Subject: Folding table tennis table for next season

Hello,

We sell leisure goods to families, youth clubs and offices. Many have room for a full-size table only if it can be put away after the game. We'd like you to design a folding indoor table tennis table on wheels. We expect to sell 20,000 a year.

The playing sizes are the standard ones: 2740 x 1525 mm, 760 mm above the floor, with the top of the net 152.5 mm above the surface. One person should also be able to practise alone against the other half of the table.

One adult must be able to fold and open it, lifting with no more than 100 N at the end of a half. Nobody should have to reach underneath to set the legs. It must be held safely both open and folded, even if the user forgets to lock it, and it must not roll off while being handled. Where moving parts pass each other, leave gaps of under 8 mm or at least 15 mm, for the sake of fingers.

Folded, it should stand in a bay 1.8 m high and 1.0 m deep with the net still fitted. It has to roll over a 10 mm door sill at a slow 0.5 m/s.

People lean on tables, so allow for 300 N anywhere on a half. A 10 N knock at the top of the net, at one end, must do no damage. The rooms are dry.

Buyers will bolt it together at home with spanners and a screwdriver. Two people have to get it up the stairs, so please aim for less than 55 kg. We can pay 140 euros ex works, packed.

Kind regards,
Purchasing, leisure and games

## Design

## Getting 1.37 m of table into a 1.8 m bay

1. **One trolley carries both halves.** Two separate wheeled halves would need eight castors and two undercarriages, and the net would have to come off each time. With one trolley the net stays on it, and either half can stand up alone for solo practice.

2. **Each half sinks as it rises.** A plain hinge beside the net, 733 mm high and 60 mm from the net's plane, would put the end of a raised half at 733 + 1310 = 2043 mm, too high for the bay. It would also be too heavy: board and frame weigh 24 kg, so the lift is 24 x 9.81 x 630/1310 = 113 N.
   Instead, a shoe at each inner corner runs down a slotted upright, from 733 to 237 mm, while the half turns on two struts. The top, over its corner covers, then stands at 1550 mm. The struts are 642 mm between pivots and meet the side rails 590 mm from the net, near the half's centre of mass, so the sinking part balances much of the rising part. I estimate 63 N at most, without the cost of gas springs.

3. **The legs are driven by the struts.** Legs locked by hand would send the user underneath. A link joins each strut, 215 mm up from its lower pivot, to the leg, 170 mm down from the leg's pivot. Folding draws the feet to about 340 mm from the underside; opening pushes them out again. Braces from leg to side rail swing about the leg's own axis and stop sideways racking.

## A thin board that people lean on

4. **12 mm painted MDF on a welded steel frame.** MDF suits the price and the dry rooms, but the two boards already weigh 37 kg at 750 kg/m³. At 16 mm they would weigh 50 kg. The rails are 15 x 30 x 1.2 mm tube, with a 1 mm wall batten across the middle. With 300 N over the screw hole nearest the middle and no help from the board, the batten sees 300 x 0.62 x 0.86/1.48 = 108 N m there, where the section modulus is about 500 mm³: 216 MPa against 235 for S235, with the board's weight still to be added. The batten needs the rails' 1.2 mm wall, which cuts the 216 to 184.

5. **The feet stand 110 mm in from the end.** Leaning on the end gives 300 x 0.11 = 33 N m of tipping, against 235 x 0.57 = 134 N m from the half's weight.

## Locks that can be forgotten

6. **A pawl for play, a latch for storage, at each shoe.** The two locks of a half are about 1.5 m apart, so nobody can hold both open and lift. A hairpin spring therefore holds each lever either shut or, past dead centre, parked. The leaving shoe or its collar knocks the lever back, and it snaps shut. But levers parked and then forgotten leave a resting half unlocked, so a sprung grip at its end, cabled to all its locks, must replace the parking.

7. **The pawl has five steps of 2 mm.** A single bolt in a hole would need the shoe at one exact height, and floors and pivot play don't allow that. Leaning on a corner at the net puts 300 x 580/530 = 328 N on one pawl. Each step is square to the pivot, so this load doesn't open it.

8. **Rubber buffers are the upright stop.** Collars and side rails land on them, leaving the playing faces 33 mm from the net's plane and clear of the posts.

## Fingers, uprights and pivots

9. **The slots are 7.5 mm wide and the struts lean inward.** The lean leaves 18 mm between strut and side rail at the upper pivot. The board's edge passes the uprights at only 9 mm, and the pawls' spring hooks, which stand 3 mm proud of them, at 6 mm. Each upright must move out by 13 mm, to leave 22 and 19 mm, and 16 at the posts' nuts, which stand 6 mm proud. This widens the trolley by 26 mm and lengthens the shoes' overhang, so their strength must be worked out again.

10. **The uprights are 2.5 mm S355 channels, 210 x 20 mm.** Net cord and a 10 N knock give an estimated 249 MPa, more than S235 can bear.

11. **The linkage turns on shoulder bolts of 6.5 and 8 mm.** The lock nut tightens against the shoulder, so a buyer can't pinch a joint. Plastic spacers keep painted parts apart.

## Rolling over the sill

12. **Twin wheels of 125 mm.** Climbing 10 mm takes a push of 0.65 times the wheel load; a 50 mm wheel would need 1.33 times. Each castor swivels on a plain 13 mm steel sleeve, cheaper than a ball race. Two diagonally opposite castors have brakes that lock both their wheels; their swivels stay free.

## Making 20,000 a year

- **Boards:** routed, with blind pilot holes 9 mm deep, then painted; extruded PVC edge bands are glued on.
- **Rails, battens, struts, beams, cross tubes:** stock tube, sawn and, except for the cross tubes, drilled in a jig. Rail frames and cross member are welded before powder coating.
- **Leg bows:** one tube, two bends of 50 mm radius.
- **Braces and links:** 12 mm tube, cranked where it is round, with the ends pressed flat.
- **Uprights:** punched in the coil and roll-formed, so all slots lie in the flat web.
- **Latches, ties, end plates:** stamped; both hands of latch share one blank.
- **Shoulder bolts, pawl rivets, axles:** cold formed and zinc plated.
- **Sleeves and the castors' kingpins:** S355 tube, sawn and zinc plated.
- **Lock springs:** formed from stainless wire.
- **Mouldings:** PP for corners, saddles, spacers, caps and wheels; acetal for shoes and collars; rubber for buffers; TPE for latch grips; PA6-GF30 for pawls, posts, pedals and castor bodies. The volume pays for the tools, which ask for draft and even walls.
- **Bought:** net, tube plugs, nylon spacers, disc springs, standard fasteners.

## Putting it together

1. Weld and coat the frames and cross member.
2. Band the boards; set the leg bows in their saddles; screw on frames, corners and saddles; bolt on the braces.
3. Bolt uprights and beams to the cross member. Sleeves in the beams let the bolts clamp solid steel.
4. Fit castors, wheels and brakes.
5. Fit buffers, shoes, collars, latches, springs and struts. The pawls are riveted on at the factory.
6. Lower each half between the uprights; bolt it to its shoes and struts, then fit the links.
7. Fit posts and net, tighten the cord, try every lock.

## Check against the brief

- **Playing surface 2740 x 1525 mm:** met, including a 20 mm gap at the net.
- **Surface 760 mm, net 152.5 mm:** met as drawn, but missed after a very gentle set-down. Pivot play can leave the net edge about 5 mm low until the half is lifted once and the pawls click to their top step. The linkage's pivots need bushes that cut the play to a third, which would leave under 2 mm; whether the half still folds freely has to be tested.
- **Solo practice:** met; each half folds and locks separately.
- **Lift of 100 N:** to be tested; estimate 63 N.
- **Legs and locks that work unaided:** missed as long as levers can be left parked; the rest to be tested.
- **Staying put while handled:** two brakes; to be tested.
- **Finger gaps:** missed, 9 mm between board and upright. Below a folded board's lower edge there are 17 mm: the cross tubes sit 5 mm under the beams' middle, on end plates 35 mm deep, because level with it they would leave only 12 mm.
- **Bay 1.8 x 1.0 m, net fitted:** met, 1550 mm high and under 860 mm deep with the castors turned outward.
- **10 mm sill at 0.5 m/s:** to be tested; the castor body is estimated at 92 MPa against 110. Over higher sills, or faster, the table must be lifted. A castor that breaks at walking pace could tip the folded table, so its arm must be made stronger and tested at that pace.
- **300 N on a half:** to be tested; batten 216 MPa against 235, or 184 with the thicker wall it needs.
- **10 N knock at the net:** to be tested; estimate 249 MPa against 355.
- **Assembly with spanners and a screwdriver:** to be tested. The fasteners need nothing else, but the lock springs have to be hooked in by hand, and so will the grips' cables.
- **Under 55 kg:** missed, about 70 kg. I keep 54 kg as the figure to work towards. The missing 15 kg is 40% of the boards' weight; may the table go upstairs in two cartons instead, each under 55 kg?
- **140 euros:** not costed; parts, tools, packing and the changes called for here must be priced before release. MDF, stock tube, plain castor bearings and the lack of gas springs serve it.

A half has no damper and falls if let go below about 70 degrees. Each needs one that slows only its descent, with the force still to be worked out. The model that follows has none of the changes called for here, and it can't be released before the dampers, grips, pivot bushes, finger gaps, thicker battens and castor arms are in it.

A weak spot I accept: the castors have no ball race. Another stays open: the frame screws bite only 8 mm into the board, so their pull-out strength has to be tested.

design.py (build123d, millimetres) builds the pieces and their assembly, and ends with product, the parts list, where each made piece names the folder of its shop programs. Its other words: bodies: what moves as one, the first standing still; joins: how the copies of a body hold; joints: a tree, each at 0 in the pose drawn; flexible: thin and springy; stops: copies that meet at the end of a range; loops: pins that close a linkage; springs: their two ends; cables: drawn only; order: each copy with the way it comes from, and how far; show: about six seconds of the product at work; carries: the load of its use; yearly: how many are made in a year; spec: the ratings, loads, sizes and flows of such a product. Part 1 of 2:

FILE: design.py
"""Folding table tennis table: two halves on one trolley, with self-opening legs and a fixed net."""
from math import acos, asin, atan2, cos, degrees, dist, hypot, radians, sin, sqrt, tan

from build123d import *


TABLE_L, TABLE_W, TABLE_H, GAP = 2740, 1525, 760, 20
PLAY, DRAFT, WALL = 0.2, 1, 2.5  # end play of a pivot; draft and wall of the mouldings
SLIDE_PLAY, LOCK_PLAY = 0.4, 1.5  # a side, between a moulding and coated steel; between a lock and what it holds
M4_HOLE, M5_HOLE, FRAME_HOLE = 4.5, 5.3, 9
SMALL_PIN, BIG_PIN = 6.5, 8  # the pivots' shoulders, as in ISO 7379
SMALL_HOLE, BIG_HOLE = SMALL_PIN + 0.3, BIG_PIN + 0.3
WASHER_T, THIN_WASHER_T = 1.6, 1  # M6 and M8; M5
RUNNING_BORE, SHOE_BORE = 8.25, SMALL_PIN + 0.25  # the narrow end of a moulded bore on the axle, and on the shoe's pivot

# Board, corners and the frame of four welded rails and a batten
BOARD_T, BAND_T = 12, 0.5
PILOT_D, PILOT_DEEP = 3, 9
RAIL_W, RAIL_H, RAIL_WALL, RAIL_R = 15, 30, 1.2, 2
RAIL_INSET = 6  # from the board's edge to a rail's face
END_SCREWS, END_PITCH = 10, 156
SIDE_SCREWS, SIDE_PITCH, SIDE_FIRST = 7, 200, 100
BATTEN_WALL, BATTEN_SCREWS, BATTEN_PITCH = 1, 6, 240
CORNER_W, CORNER_FLOOR = 39, 3
WELL_IN, WELL_D, WELL_WALL, WELL_FLOOR = 29, 10, 2, 4.5
EDGE_X, END_Y, INNER_Y = TABLE_W / 2, TABLE_L / 2, GAP / 2
HALF_L, UNDER_Z = END_Y - INNER_Y, TABLE_H - BOARD_T
RAIL_IN = RAIL_INSET + RAIL_W / 2
RAIL_X, PIVOT_Z = EDGE_X - RAIL_IN, UNDER_Z - RAIL_H / 2
INSIDE_X, OUTSIDE_X = RAIL_X - RAIL_W / 2, RAIL_X + RAIL_W / 2
END_RAIL_L = 2 * INSIDE_X
SIDE_FROM, SIDE_TO = INNER_Y + RAIL_INSET, END_Y - RAIL_INSET
END_SCREW_X = [(k - (END_SCREWS - 1) / 2) * END_PITCH for k in range(END_SCREWS)]
SIDE_SCREW_Y = [SIDE_FIRST + k * SIDE_PITCH for k in range(SIDE_SCREWS)]
CROSS_RAIL_Y = (INNER_Y + RAIL_IN, END_Y - RAIL_IN)
BATTEN_Y, BATTEN_SCREW_X = INNER_Y + HALF_L / 2, [(k - (BATTEN_SCREWS - 1) / 2) * BATTEN_PITCH for k in range(BATTEN_SCREWS)]

# Trolley
BEAM, BEAM_WALL, BEAM_R, BEAM_L, BEAM_Z = 30, 1.5, 3, 690, 165
BEAM_X = INSIDE_X + BEAM / 2
CROSS_D, CROSS_WALL, CROSS_Y, CROSS_DROP = 20, 1.5, 40, 5  # so far below the beams' middle, to leave room for a finger under a folded board
PLATE_L, PLATE_T, PLATE_R, VENT_D = 210, 4, 4, 6
FRAME_BOLT_Y = (65, 90)  # one beside the cross tube, one beside the upright's flange
SLEEVE_D, SLEEVE_WALL, SLEEVE_HOLE, SLEEVE_L = 13, 2, 13.5, BEAM - BEAM_WALL - 0.3  # short by the saw's scatter
FRAME_HOLES_Y = [s * y for s in (1, -1) for y in FRAME_BOLT_Y]
CROSS_L = 2 * (INSIDE_X - PLATE_T)
TIE_W, TIE_T, TIE_X, TIE_RISE = 20, 3, 375, 6
TIE_L = 2 * (CROSS_Y - sqrt((CROSS_D / 2) ** 2 - TIE_RISE**2))
PLUG_HEAD, PLUG_DEEP, PLUG_SKIN, PLUG_ROUND = 4, 13, 1.6, 1.6

# Folding linkage: the shoe runs down the upright while the half turns on the struts
SHOE_Y, STRUT_TOP_Y, STRUT_DROP = 60, 590, 3  # the strut's pivot lies below the rail's middle, so that its end clears the board
STRUT_FOOT_Y, STRUT_TAIL, STRUT_NOSE, STRUT_LINK = 285, 22, 10.5, 215
TUBE_D, TUBE_WALL = 25, 1.5
SPACER_D, SPACER_T = 20, 3
FINGER_GAP = 15  # the strut leans inward by this, and so passes the side rail with room for a finger
STRUT_X, STRUT_TOP_Z = INSIDE_X - PLAY - SPACER_T - TUBE_D / 2, PIVOT_Z - STRUT_DROP
STRUT_L = hypot(STRUT_TOP_Y - STRUT_FOOT_Y, STRUT_TOP_Z - BEAM_Z)
STRUT_SLOPE, STRUT_LEAN = degrees(atan2(STRUT_TOP_Z - BEAM_Z, STRUT_TOP_Y - STRUT_FOOT_Y)), degrees(atan2(FINGER_GAP, STRUT_L))
STORED_Z = BEAM_Z + sqrt(STRUT_L**2 - (STRUT_FOOT_Y - SHOE_Y - STRUT_DROP) ** 2) - STRUT_TOP_Y + SHOE_Y  # the shoe's pivot with the half upright

# Legs, braces and links
LEG_X, LEG_Y, LEG_SPLAY, LEG_LEAN, LEG_BEND_R, LEG_JOINT = 560, 1170, 3.5, 7, 50, 170
LEG_TILT = acos(cos(radians(LEG_SPLAY)) * cos(radians(LEG_LEAN)))
LEG_L = (PIVOT_Z - PLUG_ROUND - (TUBE_D / 2 - PLUG_ROUND) * sin(LEG_TILT)) / cos(LEG_TILT) + PLUG_ROUND - PLUG_HEAD
JOINT_X = LEG_X + LEG_JOINT * tan(radians(LEG_SPLAY))
JOINT_Y, JOINT_Z = LEG_Y + LEG_JOINT * sin(radians(LEG_LEAN)), PIVOT_Z - LEG_JOINT * cos(radians(LEG_LEAN))
SADDLE_X, SADDLE_L, SADDLE_W, SADDLE_SCREW, BOSS_D = 480, 56, 20, 21, 10
SADDLE_BORE = TUBE_D + 3 * PLAY
STAY_D, STAY_WALL, STAY_EYE, STAY_FLAT = 12, 1.5, 9, 18.5
STAY_VENT = 3  # drains the coating bath
STAY_BEND_R, STAY_KNEE = 20, 35  # cranked in the round tube, not in the flat
STAY_T, STAY_TAPER, NYLON_T = 2 * STAY_WALL, 1.2 * STAY_D, 3
BRACE_X = JOINT_X + TUBE_D / 2 + SPACER_T
BRACE_OFFSET = INSIDE_X - NYLON_T - PLAY - BRACE_X
LINK_X = BRACE_X + STAY_T + NYLON_T + PLAY
LINK_STRUT_X = STRUT_X - FINGER_GAP * STRUT_LINK / STRUT_L
LINK_OFFSET = LINK_STRUT_X - TUBE_D / 2 - NYLON_T - PLAY - LINK_X
LINK_Y, LINK_Z = STRUT_FOOT_Y + STRUT_LINK * cos(radians(STRUT_SLOPE)), BEAM_Z + STRUT_LINK * sin(radians(STRUT_SLOPE))
LINK_L = hypot(JOINT_Y - LINK_Y, JOINT_Z - LINK_Z)
LINK_SLOPE = degrees(atan2(JOINT_Z - LINK_Z, JOINT_Y - LINK_Y))

# Upright, shoes and buffers
UPRIGHT_W, UPRIGHT_DEEP, UPRIGHT_T, UPRIGHT_R, UPRIGHT_TOP = 210, 20, 2.5, 3.75, 756
WEB_X, UPRIGHT_FOOT, BEAM_TOP = INSIDE_X + BEAM, BEAM_Z - BEAM / 2, BEAM_Z + BEAM / 2
FACE_X = WEB_X + UPRIGHT_T
SLOT_W, SLOT_FROM, SLOT_TO = 7.5, 202, 744  # too narrow for a finger; the shoe stops 10 short of its foot and 3 short of its top
SHOE_TOP, SHOE_LIP, SHOE_HEAD_W, SHOE_HEAD_T = 13, 26, 18, 4.5  # above and below the pivot
FINS, FIN_L, FIN_W = (7.5, -7.5, -15.5, -23.5), 4.5, SLOT_W - 2 * SLIDE_PLAY
COLLAR_W, COLLAR_LOW, COLLAR_L = 14, 29, WEB_X - OUTSIDE_X - 2 * SLIDE_PLAY
BUFFER_T, BUFFER_H = 13, STORED_Z - COLLAR_LOW - BEAM_TOP
BUFFER_W, BARBS, BARB_D, BARB_PROUD = 54, (70, 84), 6, 0.7
LEDGE_L, LEDGE_H = 14, STORED_Z - (SHOE_Y - SIDE_FROM) - PLUG_HEAD - BEAM_TOP  # the buffer's ledge, under the side rail's end
CAP_SKIRT = 6

# Locks: each shoe has a pawl for play and a latch for storage. A hairpin spring holds the lever shut or, past dead centre, parked,
# so that both hands are free for the half. The leaving shoe knocks the lever's tail back over dead centre, and it snaps shut.
LEVER_T, LEVER_HUB = 3, 11
PAWL_Y, PAWL_Z, PAWL_T, PAWL_PLAY, PAWL_PEG, PEG_D = 33, 646, 6, 0.5, 20, 5
RIVET_D, UPSET_D, UPSET_H = 5, 7.5, 2  # the pawl's pivot is riveted: the edge of the raised board passes its inner end
PAWL_STEPS, STEP_RISE, STEP_TURN = 5, 2, 3.7  # take up 8 mm of uneven floor and pivot play
PAWL_CLEAR, PAWL_DEAD, PAWL_SWING = 18, 28, 36  # degrees: off the shoe, dead centre, parked
LATCH_Y, LATCH_Z, LATCH_BACK, LATCH_STOP, STOP_AIM, STOP_D = 87, 315, 14, 26, -80, 9.5
LATCH_CLEAR, LATCH_DEAD, LATCH_SWING = 9.5, 20, 28
PAWL_HOLE, LATCH_HOLE = (22, -110), (28, 82)  # for the spring: radius and direction from the pivot
PAWL_TAIL, LATCH_TAIL = ((-17, -24, 4), (-6, -44, 4), (3.5, -44, 3)), ((LATCH_BACK, 36, 6), (-6, 46, 3), (-13, 43, 3))  # x, y, corner radius
TAB_W, TAB_L, TAB_DROP, TAB_OUT = 28, 20, 60, 41  # a finger goes between the handle and the upright
GRIP_L, GRIP_WALL, GRIP_TIGHT, PIP_D, PIP_H, PIP_IN = 16, 2, 0.4, 5, 0.8, 8  # pips that catch in the handle
WIRE, WIRE_R, COIL_R, COIL_PITCH, COIL_TURNS, SPRING_FREE = 1.4, 2.8, 5.5, 1.5, 3, 34  # free, its legs stand 34 degrees wider than they sit
TOGGLE_L, SPRING_HOLE, SPRING_WINDOW, SPRING_RISE, SPRING_PIN, SPRING_TOE = 30, 3, 6, 13.5, 10.5, 6

# Net and posts; the posts' outlines run from the table's edge and surface
NET_H, NET_X, NET_CLEAR, TAPE_W, TAPE_T, HEM_T = 152.5, 744, 2, 14, 2, 3.8
MESH, YARN = 12, 1.2  # the coarsest mesh that the rules of the game allow
POST_W, POST_FOOT, POST_TOP, POST_DEEP, POST_LEAN, POST_WEB, POST_FLOOR = 16, 48, 167, 13.5, 6, 4, 3
POST_WINDOW_X = UPRIGHT_T + (POST_DEEP - UPRIGHT_DEEP) / 2
CLIP_T, CLIP_SLOT = 10, 4
POST_SCREWS = (-20, -38)
NET_SCREWS = ((-13, 141), (-8, 13))
CORD_D, CORD_HOLE, CORD_H, CLEAT_H = 1.6, 2.5, NET_H - 1.5, 100  # the net hangs on a cord, pulled tight and jammed in a cleat in each post

# Castors
CASTOR_Y, TRAIL, WHEEL_D, WHEEL_W, WHEEL_Y = 320, 40, 125, 19, 14
CASTOR_TURNS = (-50, 155, 152, 0)
TYRE_BORE, FLUTES, HUB_D, HUB_OUT = 78, 5, 15, 17
HUB_IN, RIBS, RIB_PROUD = 3, 12, 3  # the wheel's inner side
STEM_D, STEM_L, LUG_T = 18, 52, 4
STEM_BORE, KINGPIN_L = SLEEVE_D + 0.3, STEM_L + 0.6
STEM_TOP = BEAM_Z - BEAM / 2 - WASHER_T
ARM_L, ARM_FLANGE, KNEE_X, KNEE_R = 62, 3.5, 12, 6  # the arm between the wheels; its knee clears a socket on the castor's nut
AXLE_D, AXLE_THREAD, AXLE_PITCH, AXLE_END = 8, 6, 1, 8
AXLE_BLANK = AXLE_THREAD - 0.65 * AXLE_PITCH
AXLE_L = 2 * (WHEEL_Y + HUB_OUT + PLAY)
PEDAL_X, PEDAL_Z, PEDAL_W, PEDAL_T, PEDAL_SWING = -22, 97, 44, 3.5, 16
TOOTH_L = 9
DISC_D, DISC_BORE, DISC_T, DISC_FREE, DISC_FITTED = 10, 5.2, 0.4, 0.7, 0.5  # the pedal's friction spring

# Standard fasteners: across flats, height of a bolt's head, of a lock nut's hexagon, of the whole lock nut
HEX = {4: (7, 2.8, 3.2, 5), 5: (8, 3.5, 4.7, 6.2), 6: (10, 4, 5.2, 7), 8: (13, 5.3, 6.8, 9.2)}
# A pivot is a shoulder bolt: the nut is tightened against the shoulder, whose length leaves the joint free
SHOULDER_BOLTS = {  # the shoulder's diameter and length, thread, across flats, height of the head
    "Beam bolt": (BIG_PIN, 59, 6, 13, 4), "Leg bolt": (SMALL_PIN, 38, 5, 10, 3.5), "Link bolt": (SMALL_PIN, 32, 5, 10, 3.5),
    "Brace bolt": (SMALL_PIN, 21.5, 5, 10, 3.5), "Lock screw": (BIG_PIN, 3.5, 5, 13, 3)}
SAME_BOLTS = {"Rail bolt": "Beam bolt", "Shoe bolt": "Leg bolt"}
STUDS = {5: (0.8, 9), 6: (1, 11)}  # pitch and length
UP, DOWN = (Align.CENTER, Align.CENTER, Align.MIN), (Align.CENTER, Align.CENTER, Align.MAX)


def polar(radius, angle, about=(0, 0)):
    return about[0] + radius * cos(radians(angle)), about[1] + radius * sin(radians(angle))


def heading(start, end):
    return degrees(atan2(end[1] - start[1], end[0] - start[0]))


def profile(corners):
    """A polygon; a corner's third number is its radius."""
    with BuildSketch() as sketch:
        Polygon(*[corner[:2] for corner in corners], align=None)
        for x, y, radius in [corner for corner in corners if len(corner) == 3]:
            fillet(sketch.vertices().sort_by_distance((x, y, 0))[0], radius)
    return sketch.sketch


def core_pin(d, length):
    """The drafted pin of a moulded hole: d across at z = 0, and wider above."""
    with BuildPart() as pin:
        Cone(d / 2, d / 2 + length / 100, length, align=UP)
    return pin.part


# ---- Halves

RAIL_SCREWS = [(x, y) for y in CROSS_RAIL_Y for x in END_SCREW_X] + [(s * RAIL_X, y) for s in (1, -1) for y in SIDE_SCREW_Y]
RAIL_SCREWS += [(x, BATTEN_Y) for x in BATTEN_SCREW_X]
SADDLE_SCREWS = [(s * SADDLE_X, LEG_Y + t * SADDLE_SCREW) for s in (1, -1) for t in (1, -1)]
CORNER_SCREWS = [(s * (EDGE_X - WELL_IN), END_Y - WELL_IN) for s in (1, -1)]
PILOTS = RAIL_SCREWS + SADDLE_SCREWS + CORNER_SCREWS


def make_board():
    """Origin: on the underside, below the middle of the net."""
    with BuildPart() as board:
        with Locations((0, INNER_Y + HALF_L / 2)):
            Box(TABLE_W - 2 * BAND_T, HALF_L - 2 * BAND_T, BOARD_T, align=UP)
        with Locations(*PILOTS):
            Cylinder(PILOT_D / 2, PILOT_DEEP, align=UP, mode=Mode.SUBTRACT)
    return board.part


def band(length):
    with BuildPart() as strip:
        Box(length, BAND_T, BOARD_T)
    return strip.part


def make_end_band():
    return band(TABLE_W)


def make_side_band():
    return band(HALF_L - 2 * BAND_T)


def box_tube(width, height, wall, radius, start, end, upright_holes, level_holes=()):
    """A rectangular tube along x; an upright hole is (x, diameter), a level one (x, z, diameter)."""
    with BuildPart() as tube:
        with BuildSketch(Plane.YZ.offset(start)):
            RectangleRounded(width, height, radius)
            RectangleRounded(width - 2 * wall, height - 2 * wall, radius - wall, mode=Mode.SUBTRACT)
        extrude(amount=end - start)
        for plane, holes in ((Plane.XY, upright_holes), (Plane.XZ, level_holes)):
            for *at, d in holes:
                with Locations(plane * Pos(*at)):
                    Hole(d / 2, BEAM)
    return tube.part


END_RAIL = (RAIL_W, RAIL_H, RAIL_WALL, RAIL_R, -END_RAIL_L / 2, END_RAIL_L / 2, [(x, M4_HOLE) for x in END_SCREW_X], [])
BATTEN = (RAIL_W, RAIL_H, BATTEN_WALL, RAIL_R, -END_RAIL_L / 2, END_RAIL_L / 2, [(x, M4_HOLE) for x in BATTEN_SCREW_X], [])
SIDE_RAIL = (RAIL_W, RAIL_H, RAIL_WALL, RAIL_R, SIDE_FROM, SIDE_TO, [(y, M4_HOLE) for y in SIDE_SCREW_Y],
             [(SHOE_Y, 0, SMALL_HOLE), (STRUT_TOP_Y, -STRUT_DROP, BIG_HOLE), (LEG_Y, 0, SMALL_HOLE)])
SIDE_BEAM = (BEAM, BEAM, BEAM_WALL, BEAM_R, -BEAM_L / 2, BEAM_L / 2, [(s * CASTOR_Y, FRAME_HOLE) for s in (1, -1)],
             [(s * STRUT_FOOT_Y, 0, BIG_HOLE) for s in (1, -1)] + [(y, 0, FRAME_HOLE) for y in FRAME_HOLES_Y])


def make_end_rail():
    return box_tube(*END_RAIL)


def make_batten():
    """Runs under the middle of the board and keeps it flat."""
    return box_tube(*BATTEN)


def make_side_rail():
    return box_tube(*SIDE_RAIL)


def make_corner():
    """Origin: under the board's corner, level with the rails' underside. It covers the weld; both rails pass through its windows."""
    middle = (WALL - CORNER_W / 2, WALL - CORNER_W / 2)
    with BuildPart() as corner:
        with BuildSketch() as outline, Locations(middle):
            RectangleRounded(CORNER_W, CORNER_W, WALL)
        extrude(amount=RAIL_H, taper=DRAFT / 2)
        extrude(outline.sketch, amount=-CORNER_FLOOR, taper=DRAFT)
        with BuildSketch(), Locations(middle):
            RectangleRounded(CORNER_W - 2 * WALL, CORNER_W - 2 * WALL, 1)
        extrude(amount=RAIL_H, taper=-DRAFT / 2, mode=Mode.SUBTRACT)
        for x, y, turn in ((-RAIL_IN, WALL - CORNER_W, 0), (WALL - CORNER_W, -RAIL_IN, 90)):
            with BuildSketch(), Locations((x, y)):
                Rectangle(RAIL_W + PLAY, 4 * WALL, rotation=turn)
            extrude(amount=RAIL_H, taper=-DRAFT / 2, mode=Mode.SUBTRACT)
        with Locations((-WELL_IN, -WELL_IN)):  # screw well
            Cone(WELL_D / 2 + WELL_WALL, WELL_D / 2 + WELL_WALL - 0.5, RAIL_H, align=UP)
            with Locations((0, 0, RAIL_H - WELL_FLOOR)):
                Cone(WELL_D / 2, WELL_D / 2 - 0.5, RAIL_H + CORNER_FLOOR - WELL_FLOOR, align=DOWN, mode=Mode.SUBTRACT)
            Hole(M4_HOLE / 2, RAIL_H)
    return corner.part


# ---- Legs and linkage

def make_saddle():
    """Half of the bearing in which the leg bow turns."""
    height = RAIL_H / 2
    with BuildPart() as saddle:
        Cylinder(height, SADDLE_W, rotation=(90, 0, 0))
        with BuildSketch() as outline:
            RectangleRounded(SADDLE_L, SADDLE_W, 5)
        extrude(amount=height + 1, taper=DRAFT, mode=Mode.INTERSECT)
        extrude(outline.sketch, amount=3, taper=DRAFT)
        with BuildSketch():
            Rectangle(2 * SADDLE_SCREW, WALL)
        extrude(amount=height - 2, taper=DRAFT)
        with GridLocations(2 * SADDLE_SCREW, 0, 2, 1):
            Cone(BOSS_D / 2, BOSS_D / 2 - 0.3, height, align=UP)
            add(core_pin(M4_HOLE, height), mode=Mode.SUBTRACT)
        Cylinder(SADDLE_BORE / 2, SADDLE_L, rotation=(90, 0, 0), mode=Mode.SUBTRACT)
    return saddle.part


LEG_FOOT = polar(LEG_L, LEG_SPLAY - 90, (LEG_X, 0))


def make_leg_bow():
    """Two splayed legs bent from one tube; the top lies along x."""
    with BuildPart() as bow:
        with BuildLine() as path:
            FilletPolyline((-LEG_FOOT[0], LEG_FOOT[1]), (-LEG_X, 0), (LEG_X, 0), LEG_FOOT, radius=LEG_BEND_R)
        with BuildSketch(Plane(path.line @ 0, z_dir=path.line % 0)):
            Circle(TUBE_D / 2)
            Circle(TUBE_D / 2 - TUBE_WALL, mode=Mode.SUBTRACT)
        sweep()
        with Locations(Plane.YZ * Pos(-LEG_JOINT, 0)):
            Hole(SMALL_HOLE / 2, TABLE_W)
    return bow.part


STRUT_HOLES = [(x / cos(radians(STRUT_LEAN)), d) for x, d in ((0, BIG_HOLE), (STRUT_LINK, SMALL_HOLE), (STRUT_L, BIG_HOLE))]


def make_strut():
    """Origin: the lower pivot. The holes are slanted by its lean."""
    with BuildPart() as strut:
        with BuildSketch(Plane.YZ.offset(-STRUT_TAIL)):
            Circle(TUBE_D / 2)
            Circle(TUBE_D / 2 - TUBE_WALL, mode=Mode.SUBTRACT)
        extrude(amount=STRUT_TAIL + STRUT_L + STRUT_NOSE)
        for x, d in STRUT_HOLES:
            with Locations(Pos(x, 0) * Rot(0, -STRUT_LEAN, 0)):
                Hole(d / 2, TUBE_D)
    return strut.part


def shoulder_bolt(shank, length, thread, flats, head):
    """Origin: under the head."""
    pitch, stud = STUDS[thread]
    with BuildPart() as part:
        with BuildSketch():
            RegularPolygon(flats / 2, 6, major_radius=False)
        extrude(amount=head)
        Cylinder(shank / 2, length, align=DOWN)
        with Locations((0, 0, -length - stud)):
            Cylinder((thread - 0.65 * pitch) / 2, stud, align=UP)
            Cylinder(thread / 2, stud - pitch, align=UP)
    return part.part


def make_beam_bolt():
    return shoulder_bolt(*SHOULDER_BOLTS["Beam bolt"])


def make_leg_bolt():
    return shoulder_bolt(*SHOULDER_BOLTS["Leg bolt"])


def make_link_bolt():
    return shoulder_bolt(*SHOULDER_BOLTS["Link bolt"])


def make_brace_bolt():
    return shoulder_bolt(*SHOULDER_BOLTS["Brace bolt"])


def make_lock_screw():
    return shoulder_bolt(*SHOULDER_BOLTS["Lock screw"])

def pawl_rivet(shank, upset=0):
    """Head and shoulder have the lock screw's sizes. Origin: under the head."""
    shoulder, length, _, head_d, head = SHOULDER_BOLTS["Lock screw"]
    with BuildPart() as rivet:
        Cylinder(head_d / 2, head, align=UP)
        Cylinder(shoulder / 2, length, align=DOWN)
        Cylinder(RIVET_D / 2, length + shank, align=DOWN)
        if upset:
            with Locations((0, 0, -length - shank)):
                Cylinder(UPSET_D / 2, upset, align=DOWN)
    return rivet.part


def make_pawl_rivet():
    return pawl_rivet(UPRIGHT_T, UPSET_H)

def spacer(bore, tilt):
    """Flat at z = 0, and hollowed above to sit on a tube that lies along x."""
    with BuildPart() as washer:
        with BuildSketch():
            Circle(SPACER_D / 2)
        extrude(amount=TUBE_D / 2, taper=DRAFT)
        with Locations(Pos(0, 0, SPACER_T + TUBE_D / 2) * Rot(0, 90 + tilt, 0)):
            Cylinder(TUBE_D / 2, 2 * SPACER_D, mode=Mode.SUBTRACT)
        with BuildSketch():  # cored ring
            Circle(SPACER_D / 2 - 2)
            Circle(bore / 2 + 2, mode=Mode.SUBTRACT)
        extrude(amount=SPACER_T / 2, mode=Mode.SUBTRACT)
        Hole(bore / 2, TUBE_D)
    return washer.part


def make_strut_spacer():
    return spacer(BIG_HOLE, -STRUT_LEAN)


def make_leg_spacer():
    return spacer(SMALL_HOLE, LEG_SPLAY)


def stay_path(reach, rise):
    """Corners of a stay's centre line in x and z."""
    low, high = STAY_D / 2, rise - STAY_D / 2
    return [(-STAY_EYE, low), (STAY_KNEE, low), (reach - STAY_KNEE, high), (reach + STAY_EYE, high)]


def stay(reach, rise):
    """A cranked tube with its ends pressed flat; they bear at z = 0 and at z = rise."""
    width = 3.14 * (STAY_D - STAY_WALL) / 2 + STAY_WALL
    flat_to = STAY_FLAT - STAY_EYE
    round_from = flat_to + STAY_TAPER
    with BuildPart() as eye:
        with BuildSketch(Plane.YZ.offset(flat_to)), Locations((0, STAY_T / 2)):
            SlotOverall(width, STAY_T)
        with BuildSketch(Plane.YZ.offset(round_from)), Locations((0, STAY_D / 2)):
            SlotOverall(STAY_D + 0.1, STAY_D - 0.1)
        loft()
        with BuildSketch(Plane.YZ.offset(flat_to + 0.3)), Locations((0, STAY_T / 2 + 0.1)):
            SlotOverall(width - STAY_T - 0.1, 0.2)
        with BuildSketch(Plane.YZ.offset(round_from)), Locations((0, STAY_D / 2)):
            SlotOverall(STAY_D - STAY_T - 0.05, STAY_D - STAY_T - 0.1)
        loft(mode=Mode.SUBTRACT)
        with Locations((STAY_FLAT / 2 - STAY_EYE, 0)):
            Box(STAY_FLAT, width, STAY_T, align=UP)
        Hole(SMALL_HOLE / 2, STAY_D)
    _, lower, upper, _ = stay_path(reach, rise)
    with BuildPart() as tube:
        with BuildLine(Plane.XZ):
            FilletPolyline((round_from, lower[1]), lower, upper, (reach - round_from, upper[1]), radius=STAY_BEND_R)
        with BuildSketch(Plane.YZ.offset(round_from)), Locations((0, lower[1])):
            Circle(STAY_D / 2)
            Circle(STAY_D / 2 - STAY_WALL, mode=Mode.SUBTRACT)
        sweep()
        with Locations(Pos(), Pos(reach, 0, rise) * Rot(0, 180, 0)):
            add(eye.part)
        with Locations(Plane((reach / 2, 0, rise / 2), z_dir=(lower[1] - upper[1], 0, upper[0] - lower[0]))):
            Hole(STAY_VENT / 2, STAY_D)
    return tube.part


def make_brace():
    return stay(LEG_JOINT, BRACE_OFFSET)


def make_link():
    return stay(LINK_L, LINK_OFFSET)


# ---- Trolley

def make_side_beam():
    """The inner and the lower wall are opened up for the sleeves."""
    with BuildPart() as beam:
        add(box_tube(*SIDE_BEAM))
        with Locations(*[Plane.ZX * Pos(0, y) for y in FRAME_HOLES_Y], *[Pos(s * CASTOR_Y, 0, -BEAM) for s in (1, -1)]):
            Cylinder(SLEEVE_HOLE / 2, BEAM, align=UP, mode=Mode.SUBTRACT)
    return beam.part


def sleeve(length):
    with BuildPart() as tube:
        Cylinder(SLEEVE_D / 2, length, align=UP)
        Hole(SLEEVE_D / 2 - SLEEVE_WALL)
    return tube.part


def make_sleeve():
    """Stands in the beam, so that a frame or castor bolt clamps through solid steel."""
    return sleeve(SLEEVE_L)


def make_kingpin():
    """Clamped under the beam by the castor bolt; the castor swivels on it."""
    return sleeve(KINGPIN_L)


def make_cross_tube():
    with BuildPart() as tube:
        with BuildSketch(Plane.YZ):
            Circle(CROSS_D / 2)
            Circle(CROSS_D / 2 - CROSS_WALL, mode=Mode.SUBTRACT)
        extrude(amount=CROSS_L / 2, both=True)
    return tube.part


def make_tie():
    with BuildPart() as tie:
        with BuildSketch():
            RectangleRounded(TIE_L, TIE_W, TIE_T / 2)
        extrude(amount=TIE_T)
    return tie.part


PLATE_HOLES = [(y, 0, FRAME_HOLE) for y in FRAME_HOLES_Y] + [(s * CROSS_Y, -CROSS_DROP, VENT_D) for s in (1, -1)]


def make_end_plate():
    """Origin: level with the beam's middle. It reaches below the beam, to carry the lower cross tubes."""
    with BuildPart() as plate:
        with BuildSketch():
            with Locations((0, -CROSS_DROP / 2)):
                RectangleRounded(PLATE_L, BEAM + CROSS_DROP, PLATE_R)
            for x, y, d in PLATE_HOLES:
                with Locations((x, y)):
                    Circle(d / 2, mode=Mode.SUBTRACT)
        extrude(amount=PLATE_T)
    return plate.part


# Places on the upright's web are (away from the net, height); both levers open anticlockwise in this view
PAWL_AT, LATCH_AT = (PAWL_Y, PAWL_Z), (LATCH_Y, LATCH_Z)
LIP_AT, COLLAR_AT = (SHOE_Y - SHOE_HEAD_W / 2, PIVOT_Z - SHOE_LIP), (SHOE_Y, STORED_Z + SHOE_TOP - COLLAR_W / 2)
PAWL_AIM, PAWL_L = heading(PAWL_AT, LIP_AT), dist(PAWL_AT, LIP_AT) - PAWL_PLAY
LATCH_AIM, LATCH_REACH = heading(LATCH_AT, COLLAR_AT), dist(LATCH_AT, COLLAR_AT) - COLLAR_W / 2 - LOCK_PLAY
PAWL_MIDDLE, STOP_AT = PAWL_AIM - 2 * STEP_TURN, polar(LATCH_STOP, STOP_AIM, LATCH_AT)
PEG_FROM, PEG_TO = [polar(PAWL_PEG, PAWL_MIDDLE + turn, PAWL_AT) for turn in (0, PAWL_SWING)]


def toggle(pivot, hole, dead, swing):
    """The lever's spring hole, shut and parked, and the spring's anchor, which is in line with hole and pivot at dead centre."""
    radius, aim = hole
    along, across = polar(radius, dead)
    return polar(radius, aim, pivot), polar(radius, aim + swing, pivot), polar(along + sqrt(TOGGLE_L**2 - across**2), aim + dead, pivot)


def toward(start, end, length):
    return polar(length, heading(start, end), start)


TOGGLES = toggle(PAWL_AT, PAWL_HOLE, PAWL_DEAD, PAWL_SWING), toggle(LATCH_AT, LATCH_HOLE, LATCH_DEAD, LATCH_SWING)
WEB_HOLES = [(PAWL_AT, M5_HOLE), (LATCH_AT, M5_HOLE), (STOP_AT, M5_HOLE), *[((y, BEAM_Z), FRAME_HOLE) for y in FRAME_BOLT_Y],
             *[((y, BEAM_TOP + BUFFER_H / 2), BARB_D) for y in BARBS]]
WEB_SLOTS = [((SHOE_Y, SLOT_FROM), (SHOE_Y, SLOT_TO), SLOT_W),
             (toward(PEG_FROM, PEG_TO, (SLOT_W - PEG_D) / 2), toward(PEG_TO, PEG_FROM, (SLOT_W - PEG_D) / 2), SLOT_W),
             *[(shut, parked, SPRING_WINDOW) for shut, parked, _ in TOGGLES],
             *[(anchor, toward(anchor, shut, SPRING_TOE), SPRING_HOLE) for shut, _, anchor in TOGGLES]]
UPRIGHT_HOLES = [((z, s * y), d) for (y, z), d in WEB_HOLES for s in (1, -1)] + [((TABLE_H + v, 0), M5_HOLE) for v in POST_SCREWS]
UPRIGHT_SLOTS = [([(z, s * y) for y, z in ends], width) for *ends, width in WEB_SLOTS for s in (1, -1)]


def make_upright():
    """A channel with a guide slot for each half; x is the height above the floor, the flanges point along z."""
    with BuildPart() as upright:
        with BuildSketch(Plane.YZ.offset(UPRIGHT_FOOT)):
            with Locations((0, UPRIGHT_DEEP)):
                RectangleRounded(UPRIGHT_W, 2 * UPRIGHT_DEEP, UPRIGHT_R + UPRIGHT_T)
                RectangleRounded(UPRIGHT_W - 2 * UPRIGHT_T, 2 * (UPRIGHT_DEEP - UPRIGHT_T), UPRIGHT_R, mode=Mode.SUBTRACT)
            Rectangle(UPRIGHT_W, 2 * UPRIGHT_DEEP, mode=Mode.INTERSECT)
        extrude(amount=UPRIGHT_TOP - UPRIGHT_FOOT)
        with BuildSketch():
            for ends, width in UPRIGHT_SLOTS:
                SlotArc(Edge.make_line(*ends), width)
            for at, d in UPRIGHT_HOLES:
                with Locations(at):
                    Circle(d / 2)
        extrude(amount=UPRIGHT_T, mode=Mode.SUBTRACT)
    return upright.part


def make_cap():
    """Covers the upright's top; origin in the middle of its rim. The net post passes through it."""
    length, width = UPRIGHT_W + 3 * PLAY, UPRIGHT_DEEP + 3 * PLAY
    with BuildPart() as cap:
        with BuildSketch():
            RectangleRounded(width + 2 * WALL, length + 2 * WALL, 3)
        extrude(amount=CAP_SKIRT + WALL, taper=DRAFT)
        fillet(cap.faces().sort_by(Axis.Z)[-1].edges(), 1.5)
        with BuildSketch():
            Rectangle(width, length)
        extrude(amount=CAP_SKIRT, taper=DRAFT, mode=Mode.SUBTRACT)
        with Locations((POST_WINDOW_X, 0)):
            Box(POST_DEEP + PLAY, POST_W + PLAY, 4 * CAP_SKIRT, mode=Mode.SUBTRACT)
    return cap.part


SHOE_NECK = FACE_X + SLIDE_PLAY - OUTSIDE_X - PLAY


def make_shoe():
    """Its fins run in the upright's slot and its head behind it; the head's lip lies square to the pawl. x is up."""
    half = SHOE_HEAD_W / 2
    point = -SHOE_LIP - half / tan(radians(PAWL_AIM))
    with BuildPart() as shoe:
        with BuildSketch() as head:
            Polygon((SHOE_TOP - half, half), (-SHOE_LIP, half), (point, 0), (-SHOE_LIP, -half), (SHOE_TOP - half, -half), align=None)
            with Locations((SHOE_TOP - half, 0)):
                Circle(half)
        extrude(amount=SHOE_HEAD_T, taper=DRAFT)
        with BuildSketch(), Locations(*[(x, 0) for x in FINS]):
            RectangleRounded(FIN_L, FIN_W, 1)
        extrude(amount=-SHOE_NECK, taper=DRAFT / 2)
        with BuildSketch(Plane.XY.offset(SHOE_HEAD_T)) as pocket:
            offset(head.sketch, -WALL)
            Circle(half - 1, mode=Mode.SUBTRACT)
        extrude(amount=WALL - SHOE_HEAD_T, mode=Mode.SUBTRACT)
        add(core_pin(SHOE_BORE, SHOE_HEAD_T), mode=Mode.SUBTRACT)
    return shoe.part


def make_collar():
    """Sits on the shoe's fins between upright and rail, and bears the pivot. The latch holds its top; its foot lands on the buffer."""
    with BuildPart() as collar:
        add(extrude(profile(((SHOE_TOP, COLLAR_W / 2, COLLAR_W / 2 - 0.5), (-COLLAR_LOW, COLLAR_W / 2, 1), (-COLLAR_LOW, -COLLAR_W / 2, 1),
                             (SHOE_TOP, -COLLAR_W / 2, COLLAR_W / 2 - 0.5))), amount=COLLAR_L, taper=DRAFT / 2, mode=Mode.PRIVATE))
        with BuildSketch(), Locations(*[(x, 0) for x in FINS]):
            RectangleRounded(FIN_L + PLAY, FIN_W + PLAY, 1)
        extrude(amount=COLLAR_L, taper=-DRAFT / 2, mode=Mode.SUBTRACT)
        add(core_pin(SHOE_BORE, COLLAR_L), mode=Mode.SUBTRACT)
    return collar.part


def make_buffer():
    """Rubber of 60 Shore A on the beam: the collar lands on its top, the side rail on its ledge. Origin: between the barbed pegs that hold it."""
    with BuildPart() as buffer:
        with BuildSketch():
            RectangleRounded(BUFFER_W, BUFFER_H, 2)
        extrude(amount=-BUFFER_T)
        with BuildSketch(), Locations((0, (LEDGE_H - BUFFER_H) / 2)):
            RectangleRounded(BUFFER_W, LEDGE_H, 2)
        extrude(amount=-BUFFER_T - LEDGE_L)
        with GridLocations(BARBS[1] - BARBS[0], 0, 2, 1):
            Cylinder(BARB_D / 2, UPRIGHT_T + PLAY, align=UP)
            with Locations((0, 0, UPRIGHT_T + PLAY)):
                Cone(BARB_D / 2 + BARB_PROUD, BARB_D / 2 - 1, 4, align=UP)
    return buffer.part


def make_pawl():
    """Play lock: one of its steps, each square to the pivot, stands under the shoe's lip. Origin: the pivot."""
    steps = [polar(PAWL_L - k * STEP_RISE, PAWL_AIM - (k + edge) * STEP_TURN) for k in reversed(range(PAWL_STEPS)) for edge in (1, 0 if k else -1)]
    rim = [polar(PAWL_L - 4 - k * STEP_RISE, PAWL_AIM - k * STEP_TURN) for k in (PAWL_STEPS + 2, -3)]
    with BuildPart() as pawl:
        extrude(profile([(LEVER_HUB, 0, 20), *steps, (-LEVER_HUB, 0, 20), *PAWL_TAIL]), amount=PAWL_T, taper=DRAFT)
        with BuildSketch(Plane.XY.offset(LEVER_T)):  # only the tip keeps the full thickness
            Polygon(*rim, (-PAWL_L, PAWL_L), (-PAWL_L, -PAWL_L), (PAWL_L, -PAWL_L), align=None)
        extrude(amount=PAWL_T, taper=-DRAFT, mode=Mode.SUBTRACT)
        with BuildSketch(Plane.XY.offset(LEVER_T)), Locations(polar(PAWL_L / 2 + 4, PAWL_MIDDLE)):  # finger fin
            SlotOverall(PAWL_L - 20, 3, rotation=PAWL_MIDDLE)
        extrude(amount=13, taper=DRAFT)
        with Locations(polar(PAWL_PEG, PAWL_MIDDLE)):
            Cylinder(PEG_D / 2, WALL, align=DOWN)
        for at, d in (((0, 0), BIG_HOLE), (polar(*PAWL_HOLE), SPRING_HOLE)):
            with Locations(at):
                Hole(d / 2, LEVER_T)
    return pawl.part


def make_left_pawl():
    return mirror(make_pawl(), Plane.YZ)


TAB_ROOT, TAB_LOW, TAB_HIGH = TAB_OUT - LEVER_T, -TAB_DROP - TAB_W / 2, -TAB_DROP + TAB_W / 2
LATCH_OUTLINE = [  # x, y, corner radius
    (TAB_ROOT, TAB_HIGH), (LATCH_BACK, TAB_HIGH, 3), *LATCH_TAIL, (-LEVER_HUB, 0, 20),
    (*polar(LATCH_REACH, LATCH_AIM - 5), 1.5), (*polar(LATCH_REACH, LATCH_AIM + 5), 1.5), (0, TAB_LOW, 3), (TAB_ROOT, TAB_LOW)]
STOP_REACH, STOP_THROW = polar(LATCH_STOP, LATCH_SWING / 2)
LATCH_HOLES = [((0, 0), BIG_HOLE), (polar(*LATCH_HOLE), SPRING_HOLE), (polar(STOP_REACH, STOP_AIM - LATCH_SWING / 2), 2 * STOP_THROW + STOP_D)]


def make_latch():
    """Storage latch: its nose stands over the shoe's collar; a screw's head in its window stops it both ways. Origin: the pivot."""
    with BuildPart() as latch:
        with BuildSketch():
            add(profile(LATCH_OUTLINE))
            for at, d in LATCH_HOLES:
                with Locations(at):
                    Circle(d / 2, mode=Mode.SUBTRACT)
        extrude(amount=LEVER_T)
        with BuildSketch(Plane.XZ.offset(-TAB_HIGH)), Locations((TAB_ROOT, 2 * LEVER_T)):  # the handle, bent square
            Circle(2 * LEVER_T)
            Circle(LEVER_T, mode=Mode.SUBTRACT)
            Rectangle(BEAM, BEAM, align=(Align.MIN, Align.MAX), mode=Mode.INTERSECT)
            with Locations((LEVER_T, 0)):
                Rectangle(LEVER_T, TAB_L - LEVER_T, align=Align.MIN)
        extrude(amount=TAB_W)
        with Locations(Plane.YZ.offset(TAB_OUT) * Pos(-TAB_DROP, LEVER_T + TAB_L - PIP_IN)):
            Hole(PIP_D / 2, 2 * LEVER_T)
    return latch.part


def make_left_latch():
    return mirror(make_latch(), Plane.YZ)


SPRING_END = (TOGGLE_L + SPRING_HOLE - WIRE) / 2  # each end bears on the far side of its hole
SPRING_REACH = hypot(SPRING_END, SPRING_RISE)
SPRING_SLOPE = degrees(atan2(SPRING_RISE, SPRING_END) + asin(COIL_R / SPRING_REACH))
SPRING_WRAP = 360 * COIL_TURNS + 2 * SPRING_SLOPE
COIL_H = COIL_PITCH * SPRING_WRAP / 360


def make_lock_spring():
    """Hairpin that pushes its two hooked ends apart, with 13 N when the lever is shut. Its close coils are drawn as a ring."""
    u, v = polar(COIL_R, 90 - SPRING_SLOPE, (0, SPRING_RISE))
    with BuildPart() as spring:
        for s, level in ((1, 0), (-1, COIL_H)):
            with BuildLine() as leg:
                FilletPolyline((s * (SPRING_END + SPRING_TOE), 0, -SPRING_PIN), (s * SPRING_END, 0, -SPRING_PIN), (s * SPRING_END, 0, level),
                               (s * u, v, level), radius=WIRE_R)
            with BuildSketch(Plane(leg.line @ 0, z_dir=leg.line % 0)):
                Circle(WIRE / 2)
            sweep()
        with Locations((0, SPRING_RISE, COIL_H / 2)):
            Cylinder(COIL_R + WIRE / 2 + 0.1, COIL_H + WIRE + 0.2)
            Hole(COIL_R - WIRE / 2 - 0.1, COIL_H)
    return spring.part


def make_grip():
    """Pushed over the latch's handle; origin in its mouth."""
    with BuildPart() as grip:
        with BuildSketch():
            RectangleRounded(LEVER_T + 2 * GRIP_WALL, TAB_W + 2 * GRIP_WALL, GRIP_WALL)
        extrude(amount=GRIP_L + GRIP_WALL, taper=DRAFT / 2)
        fillet(grip.faces().sort_by(Axis.Z)[-1].edges(), 1)
        Box(LEVER_T - GRIP_TIGHT, TAB_W - GRIP_TIGHT, GRIP_L, align=UP, mode=Mode.SUBTRACT)
        with Locations(*twice(Plane.YZ.offset((GRIP_TIGHT - LEVER_T) / 2) * Pos(0, GRIP_L - PIP_IN))):
            Cone(PIP_D / 2, PIP_D / 2 - 1.5 * PIP_H, PIP_H, align=UP)
    return grip.part


# ---- Net and posts

POST_BACK, POST_SEAT = FACE_X - EDGE_X, UPRIGHT_TOP + WALL - TABLE_H
CLEAT_ROOT = POST_BACK - POST_LEAN * CLEAT_H / POST_TOP + POST_FLOOR + 2
CLIPS = (((-27.5, 154), (-26.5, 125), (-3.5, 125), (-3.5, 158), (-19, 152, 20)),
         ((-19.5, 28), (-19.5, NET_CLEAR), (5, NET_CLEAR), (5, 23), (-12, 24, 20)))


def post_bar(low, high, inward=0, outward=0):
    """Outline of the post's leaning bar between two heights, widened to either side."""
    back = [(POST_BACK - POST_LEAN * max(v, 0) / POST_TOP, v) for v in ([low, 0, high] if low < 0 < high else [low, high])]
    return [(u + POST_DEEP + outward, v) for u, v in back] + [(u - inward, v) for u, v in reversed(back)]

def post_channel():
    """The hollow of the post, open to the outside, with the cleat across it, and the holes for screws and cord in its floor."""
    with BuildPart() as hollow:
        with BuildSketch(Plane.YZ), Locations(((POST_TOP - POST_FOOT) / 2, 0)):
            Rectangle(POST_TOP + POST_FOOT - 2 * WALL - 1, POST_W - 2 * WALL - 0.6)
        extrude(amount=50, taper=-DRAFT)
        with BuildSketch():
            Polygon(*post_bar(-POST_FOOT, POST_TOP, -POST_FLOOR, 50), align=None)
        extrude(amount=POST_W, both=True, mode=Mode.INTERSECT)
        with Locations(*[Plane.YZ.offset(POST_BACK) * Pos(v, 0) for v in POST_SCREWS]):
            Cylinder(M5_HOLE / 2, POST_DEEP, align=UP)
        with Locations(Plane.YZ.offset(CLIPS[0][2][0] - 3) * Pos(CORD_H, 0)):
            add(core_pin(CORD_HOLE, 2 * POST_BACK))
        with BuildSketch(), Locations((CLEAT_ROOT, CLEAT_H)):
            Polygon((-4, -1.6), (7, -1.3), (7, 1.3), (-4, 1.6), align=None)
        extrude(amount=POST_W, both=True, mode=Mode.SUBTRACT)
        with BuildSketch(Plane.XZ.offset(-CLEAT_H)), Locations((CLEAT_ROOT, 0)):  # its narrowing notch
            Polygon((0, -0.5), (8, -1.5), (8, 1.5), (0, 0.5), align=None)
        extrude(amount=2, both=True)
    return hollow.part


def post_slots():
    """The slots of the two clips, which take the net's hem."""
    with BuildPart() as slots:
        for _, (_, low), (back, _), (_, high), _ in CLIPS:
            with BuildSketch(Plane.YZ.offset(back - 3)), Locations(((low + high + 5) / 2, 0)):
                Rectangle(high - low + 6, CLIP_SLOT)
            extrude(amount=-50, taper=-0.6 * DRAFT)
    return slots.part

def make_post():
    """Origin: the table's edge, level with its surface; x is outward and y up."""
    web = ((8, 160), (4.5, 162), (-4.5, 157), (-4.5, 90, 600), (3.5, 27), (3.5, NET_CLEAR), (14, NET_CLEAR))
    layers = [(post_bar(-POST_FOOT, POST_TOP), POST_W), (web, POST_WEB), *[(clip, CLIP_T) for clip in CLIPS],
              (post_bar(POST_SEAT, 14, 0.5, 1.5), POST_W + 2), (post_bar(137, POST_TOP + 0.5, 0.5, 1), POST_W + 2),
              *[(((u, v), (12, v), (12, v + 2), (u, v + 2)), CLIP_T) for u, v in ((2, 42), (-3, 107))],
              (((-5, CORD_H - 3.5), (7, CORD_H - 3.5), (7, CORD_H + 3.5), (-5, CORD_H + 3.5)), POST_WEB + 3)]
    with BuildPart() as post:
        for outline, thickness in layers:
            extrude(profile(outline), amount=thickness / 2, taper=DRAFT)
        mirror(about=Plane.XY)
        add([post_channel(), post_slots()], mode=Mode.SUBTRACT)
        with Locations(*NET_SCREWS):
            Hole(M4_HOLE / 2, CLIP_T)
    return post.part


MESH_LOW, MESH_HIGH = NET_CLEAR + TAPE_W, NET_H - TAPE_W
HEM_BOW = ((NET_X, MESH_LOW), (NET_X - 5, 85), (NET_X, MESH_HIGH))


def make_net_mesh():
    with BuildLine() as outline:
        for s in (1, -1):
            ThreePointArc(*[(s * x, y) for x, y in HEM_BOW])
        for y in (MESH_LOW, MESH_HIGH):
            Line((-NET_X, y), (NET_X, y))
    cell = Rectangle(MESH - YARN, MESH - YARN).wire()
    grid = GridLocations(MESH, MESH, int(2 * HEM_BOW[1][0] / MESH), int((MESH_HIGH - MESH_LOW) / MESH))
    cells = [cell.moved(Pos(0, (MESH_LOW + MESH_HIGH) / 2, 0) * place) for place in grid]
    return Solid.extrude(Face(outline.wire(), cells).translate((0, 0, -YARN / 2)), (0, 0, YARN))


def make_net_tape():
    with BuildPart() as tape:
        Box(2 * NET_X, TAPE_W, TAPE_T)
    return tape.part


def make_net_hem():
    """The net's stiffened end, placed like the post."""
    bow = [(x - EDGE_X, y) for x, y in HEM_BOW]
    with BuildPart() as hem:
        with BuildSketch():
            with BuildLine():
                ThreePointArc(*bow)
                Polyline(bow[2], (bow[2][0], NET_H), (-7, NET_H), (-7, MESH_HIGH))
                ThreePointArc((-7, MESH_HIGH), (-8, 85), (1.5, MESH_LOW))
                Polyline((1.5, MESH_LOW), (1.5, NET_CLEAR), (bow[0][0], NET_CLEAR), bow[0])
            make_face()
            with Locations(*NET_SCREWS):
                Circle(M4_HOLE / 2, mode=Mode.SUBTRACT)
        extrude(amount=HEM_T / 2, both=True)
    return hem.part


# ---- Castors

AXLE_AT, STEM_LOW = (TRAIL, WHEEL_D / 2), STEM_TOP - STEM_L
WHEEL_PIN = Pos(0, 0, HUB_OUT) * Rot(180, 0, 0)


def make_castor_body():
    """Origin: on the floor under the stem; x is the trail, y up, z along the axle."""
    hub_w = WHEEL_Y - HUB_IN - PLAY
    web = ((8, STEM_TOP - 3), (-6, STEM_TOP - 3), (-6, 130), (PEDAL_X - 2, PEDAL_Z + 20), (PEDAL_X - 2, PEDAL_Z), (PEDAL_X + 6, PEDAL_Z - 3),
           (-13, STEM_LOW), (KNEE_X, STEM_LOW, KNEE_R), (TRAIL - 7, 60), (TRAIL + 7, 65))
    arm_top = toward(web[-1], web[0], ARM_L)
    arm = ((2, STEM_LOW), *web[-3:], arm_top, (2, arm_top[1]))
    with BuildPart() as body:
        with BuildSketch():
            add(profile(web))
            with Locations((PEDAL_X, PEDAL_Z)):
                Circle(7)
        extrude(amount=LUG_T / 2)
        with BuildSketch(Plane.XY.offset(LUG_T / 2)):  # a flange round the arm makes it an I-section
            add(profile(arm))
            offset(amount=-ARM_FLANGE, mode=Mode.SUBTRACT)
        extrude(amount=(STEM_D - LUG_T) / 2, taper=DRAFT)
        mirror(about=Plane.XY)
        with BuildSketch(), Locations(AXLE_AT):
            Circle(HUB_D / 2)
        extrude(amount=hub_w, both=True, taper=DRAFT)
        with Locations(Plane.ZX.offset(STEM_LOW)):
            Cylinder(STEM_D / 2, STEM_L, align=UP)
            Cylinder(STEM_BORE / 2, STEM_L, align=UP, mode=Mode.SUBTRACT)
        with Locations(Pos(*AXLE_AT), Pos(*AXLE_AT) * Rot(180, 0, 0)):
            add(core_pin(RUNNING_BORE, hub_w), mode=Mode.SUBTRACT)
        with Locations((PEDAL_X, PEDAL_Z)):
            Hole(M5_HOLE / 2, LUG_T)
    return body.part


def make_wheel():
    """Open at z = 0, where its ribs stand proud for the brake; the fluted web faces up."""
    rim, bore, hub, wall, web = WHEEL_D / 2, TYRE_BORE / 2, HUB_D / 2, 3, 11
    with BuildPart() as wheel:
        with BuildSketch(Plane.XZ) as section:
            Polygon((rim, 0), (rim - 0.3, WHEEL_W), (bore, WHEEL_W), (bore - 0.3, web), (hub, web), (hub - 0.3, HUB_OUT),
                    (0, HUB_OUT), (0, -HUB_IN), (hub - 0.3, -HUB_IN), (hub, web - wall), (bore + wall - 0.3, web - wall),
                    (bore + wall, WHEEL_W - wall), (rim - wall - 0.3, WHEEL_W - wall), (rim - wall, 0), align=None)
            fillet(section.vertices().sort_by_distance((rim, WHEEL_W, 0))[0], wall)
            with Locations(*[(rim - 6 - 3 * k, WHEEL_W) for k in range(3)]):
                Rectangle(0.7, 0.7, rotation=45, mode=Mode.SUBTRACT)
        revolve(axis=Axis.Z)
        for level, root, radius, half, mode in ((web, (hub - 1, 2.8), bore + 2, 18, Mode.ADD), (web - wall, (hub + 0.3, 1), bore, 15, Mode.SUBTRACT)):
            with BuildSketch(Plane.XY.offset(level)), PolarLocations(0, FLUTES, 90):  # the flutes, and their hollows
                Polygon((root[0], -root[1]), *[polar(radius, angle) for angle in (-half, 0, half)], root, align=None)
            extrude(amount=5, taper=2 * DRAFT, mode=mode)
        with BuildSketch(Plane.XY.offset(WHEEL_W - wall)), PolarLocations((rim + bore) / 2, RIBS, 180 / RIBS):
            Rectangle(rim - bore - wall, WALL)
        extrude(amount=wall - WHEEL_W - RIB_PROUD, taper=DRAFT)
        with Locations(WHEEL_PIN):
            add(core_pin(RUNNING_BORE, HUB_IN + HUB_OUT), mode=Mode.SUBTRACT)
    return wheel.part


def make_axle():
    with BuildPart() as axle:
        Cylinder(AXLE_D / 2, AXLE_L)
        Cylinder(AXLE_BLANK / 2, AXLE_L + 2 * AXLE_END)
        with Locations(*[Pos(0, 0, s * (AXLE_L + AXLE_END + AXLE_PITCH) / 2) for s in (1, -1)]):
            Cylinder(AXLE_THREAD / 2, AXLE_END - AXLE_PITCH)
    return axle.part


def make_pedal():
    """Applied: the shoe lies on both treads and the tooth stands between the wheels' ribs. Origin: the pivot."""
    middle = LUG_T / 2 + PEDAL_T / 2  # from the cheek's middle plane to the castor's
    shoe_x = TRAIL - PEDAL_X - WHEEL_D / 2
    tread = ((-6.5, 12.5), (-6.5, 15.5), (-22, 19, 50), (-37, 28.5, 1), (-38.5, 26, 1), (-23.5, 16, 50), (-14, 13.5),
             (shoe_x - 3, -38), (shoe_x, -38), (shoe_x, -33), (-10.5, 12.5))
    axle, rim, tip = (TRAIL - PEDAL_X, WHEEL_D / 2 - PEDAL_Z), WHEEL_D / 2, WHEEL_D / 2 - TOOTH_L
    aim = degrees(atan2(-axle[1], -axle[0]) + acos(tip / hypot(*axle)))  # here a rib pushes straight at the pivot
    tooth = [polar(radius, aim + turn, axle) for radius, turn in ((rim + 2.5, -11), (rim + 2.5, 1.6), (tip, 1.9), (tip, -1.9), (rim - 0.5, -1.6), (rim - 0.5, -11))]
    with BuildPart() as pedal:
        with BuildSketch():
            add(profile(((-33, 24), (-14, 3, 40), (shoe_x - 2, -35), (0, -50), (6, -50), (6, 0), (-8, 14), (-22, 17.5))))
            Circle(7)
        extrude(amount=PEDAL_T / 2, both=True)
        for outline, width in ((tread, PEDAL_W), (tooth, 2 * WHEEL_Y - 1)):
            extrude(profile(outline), amount=width / 2 - middle, taper=0.6 * DRAFT)
            mirror(extrude(profile(outline), amount=width / 2 + middle, taper=0.6 * DRAFT, mode=Mode.PRIVATE), Plane.XY)
        Hole(M5_HOLE / 2, PEDAL_T)
    return pedal.part


# ---- Bought parts

def plug(width, height, wall, radius):
    """Tube plug; the tube ends at z = 0. Its ribs are moulded larger than the bore, and drawn as squeezed into it."""
    with BuildPart() as part:
        layers = [(0, 0, PLUG_HEAD, Mode.ADD), (wall + 1.2, -PLUG_DEEP, PLUG_DEEP, Mode.ADD),
                  *[(wall, -PLUG_DEEP * (k + 1) / 4.6, 0.9, Mode.ADD) for k in range(4)],
                  (wall + 1.2 + PLUG_SKIN, -PLUG_DEEP, PLUG_DEEP, Mode.SUBTRACT)]
        for inset, level, length, mode in layers:
            with BuildSketch(Plane.XY.offset(level)):
                if radius == width / 2:
                    Circle(radius - inset)
                else:
                    RectangleRounded(width - 2 * inset, height - 2 * inset, max(radius - inset, 0.5))
            extrude(amount=length, mode=mode)
        fillet(part.faces().sort_by(Axis.Z)[-1].edges(), PLUG_ROUND)
    return part.part


def bolt(d, length):
    with BuildPart() as part:
        with BuildSketch():
            RegularPolygon(HEX[d][0] / 2, 6, major_radius=False)
        extrude(amount=HEX[d][1])
        Cylinder(d / 2, length, align=DOWN)
    return part.part


def screw(d, length, head_d, head_h, pointed=False):
    """Pan head."""
    with BuildPart() as part:
        Cylinder(head_d / 2, head_h, align=UP)
        fillet(part.edges().sort_by(Axis.Z)[-1], head_h / 2)
        Cylinder(d / 2, length, align=DOWN)
        if pointed:
            chamfer(part.edges().sort_by(Axis.Z)[0], 0.4 * d)
    return part.part


def nut(d, height, crown, domed=False):
    with BuildPart() as part:
        with BuildSketch():
            RegularPolygon(HEX[d][0] / 2, 6, major_radius=False)
        extrude(amount=height)
        Cylinder(0.47 * HEX[d][0], crown, align=UP)
        fillet(part.faces().sort_by(Axis.Z)[-1].edges(), 0.75 * d if domed else 1)
        Cylinder(d / 2, 1.2 * d if domed else crown, align=UP, mode=Mode.SUBTRACT)
    return part.part


def lock_nut(d):
    return nut(d, *HEX[d][2:])


def washer(bore, outside, thickness):
    with BuildPart() as part:
        Cylinder(outside / 2, thickness, align=UP)
        Hole(bore / 2)
    return part.part
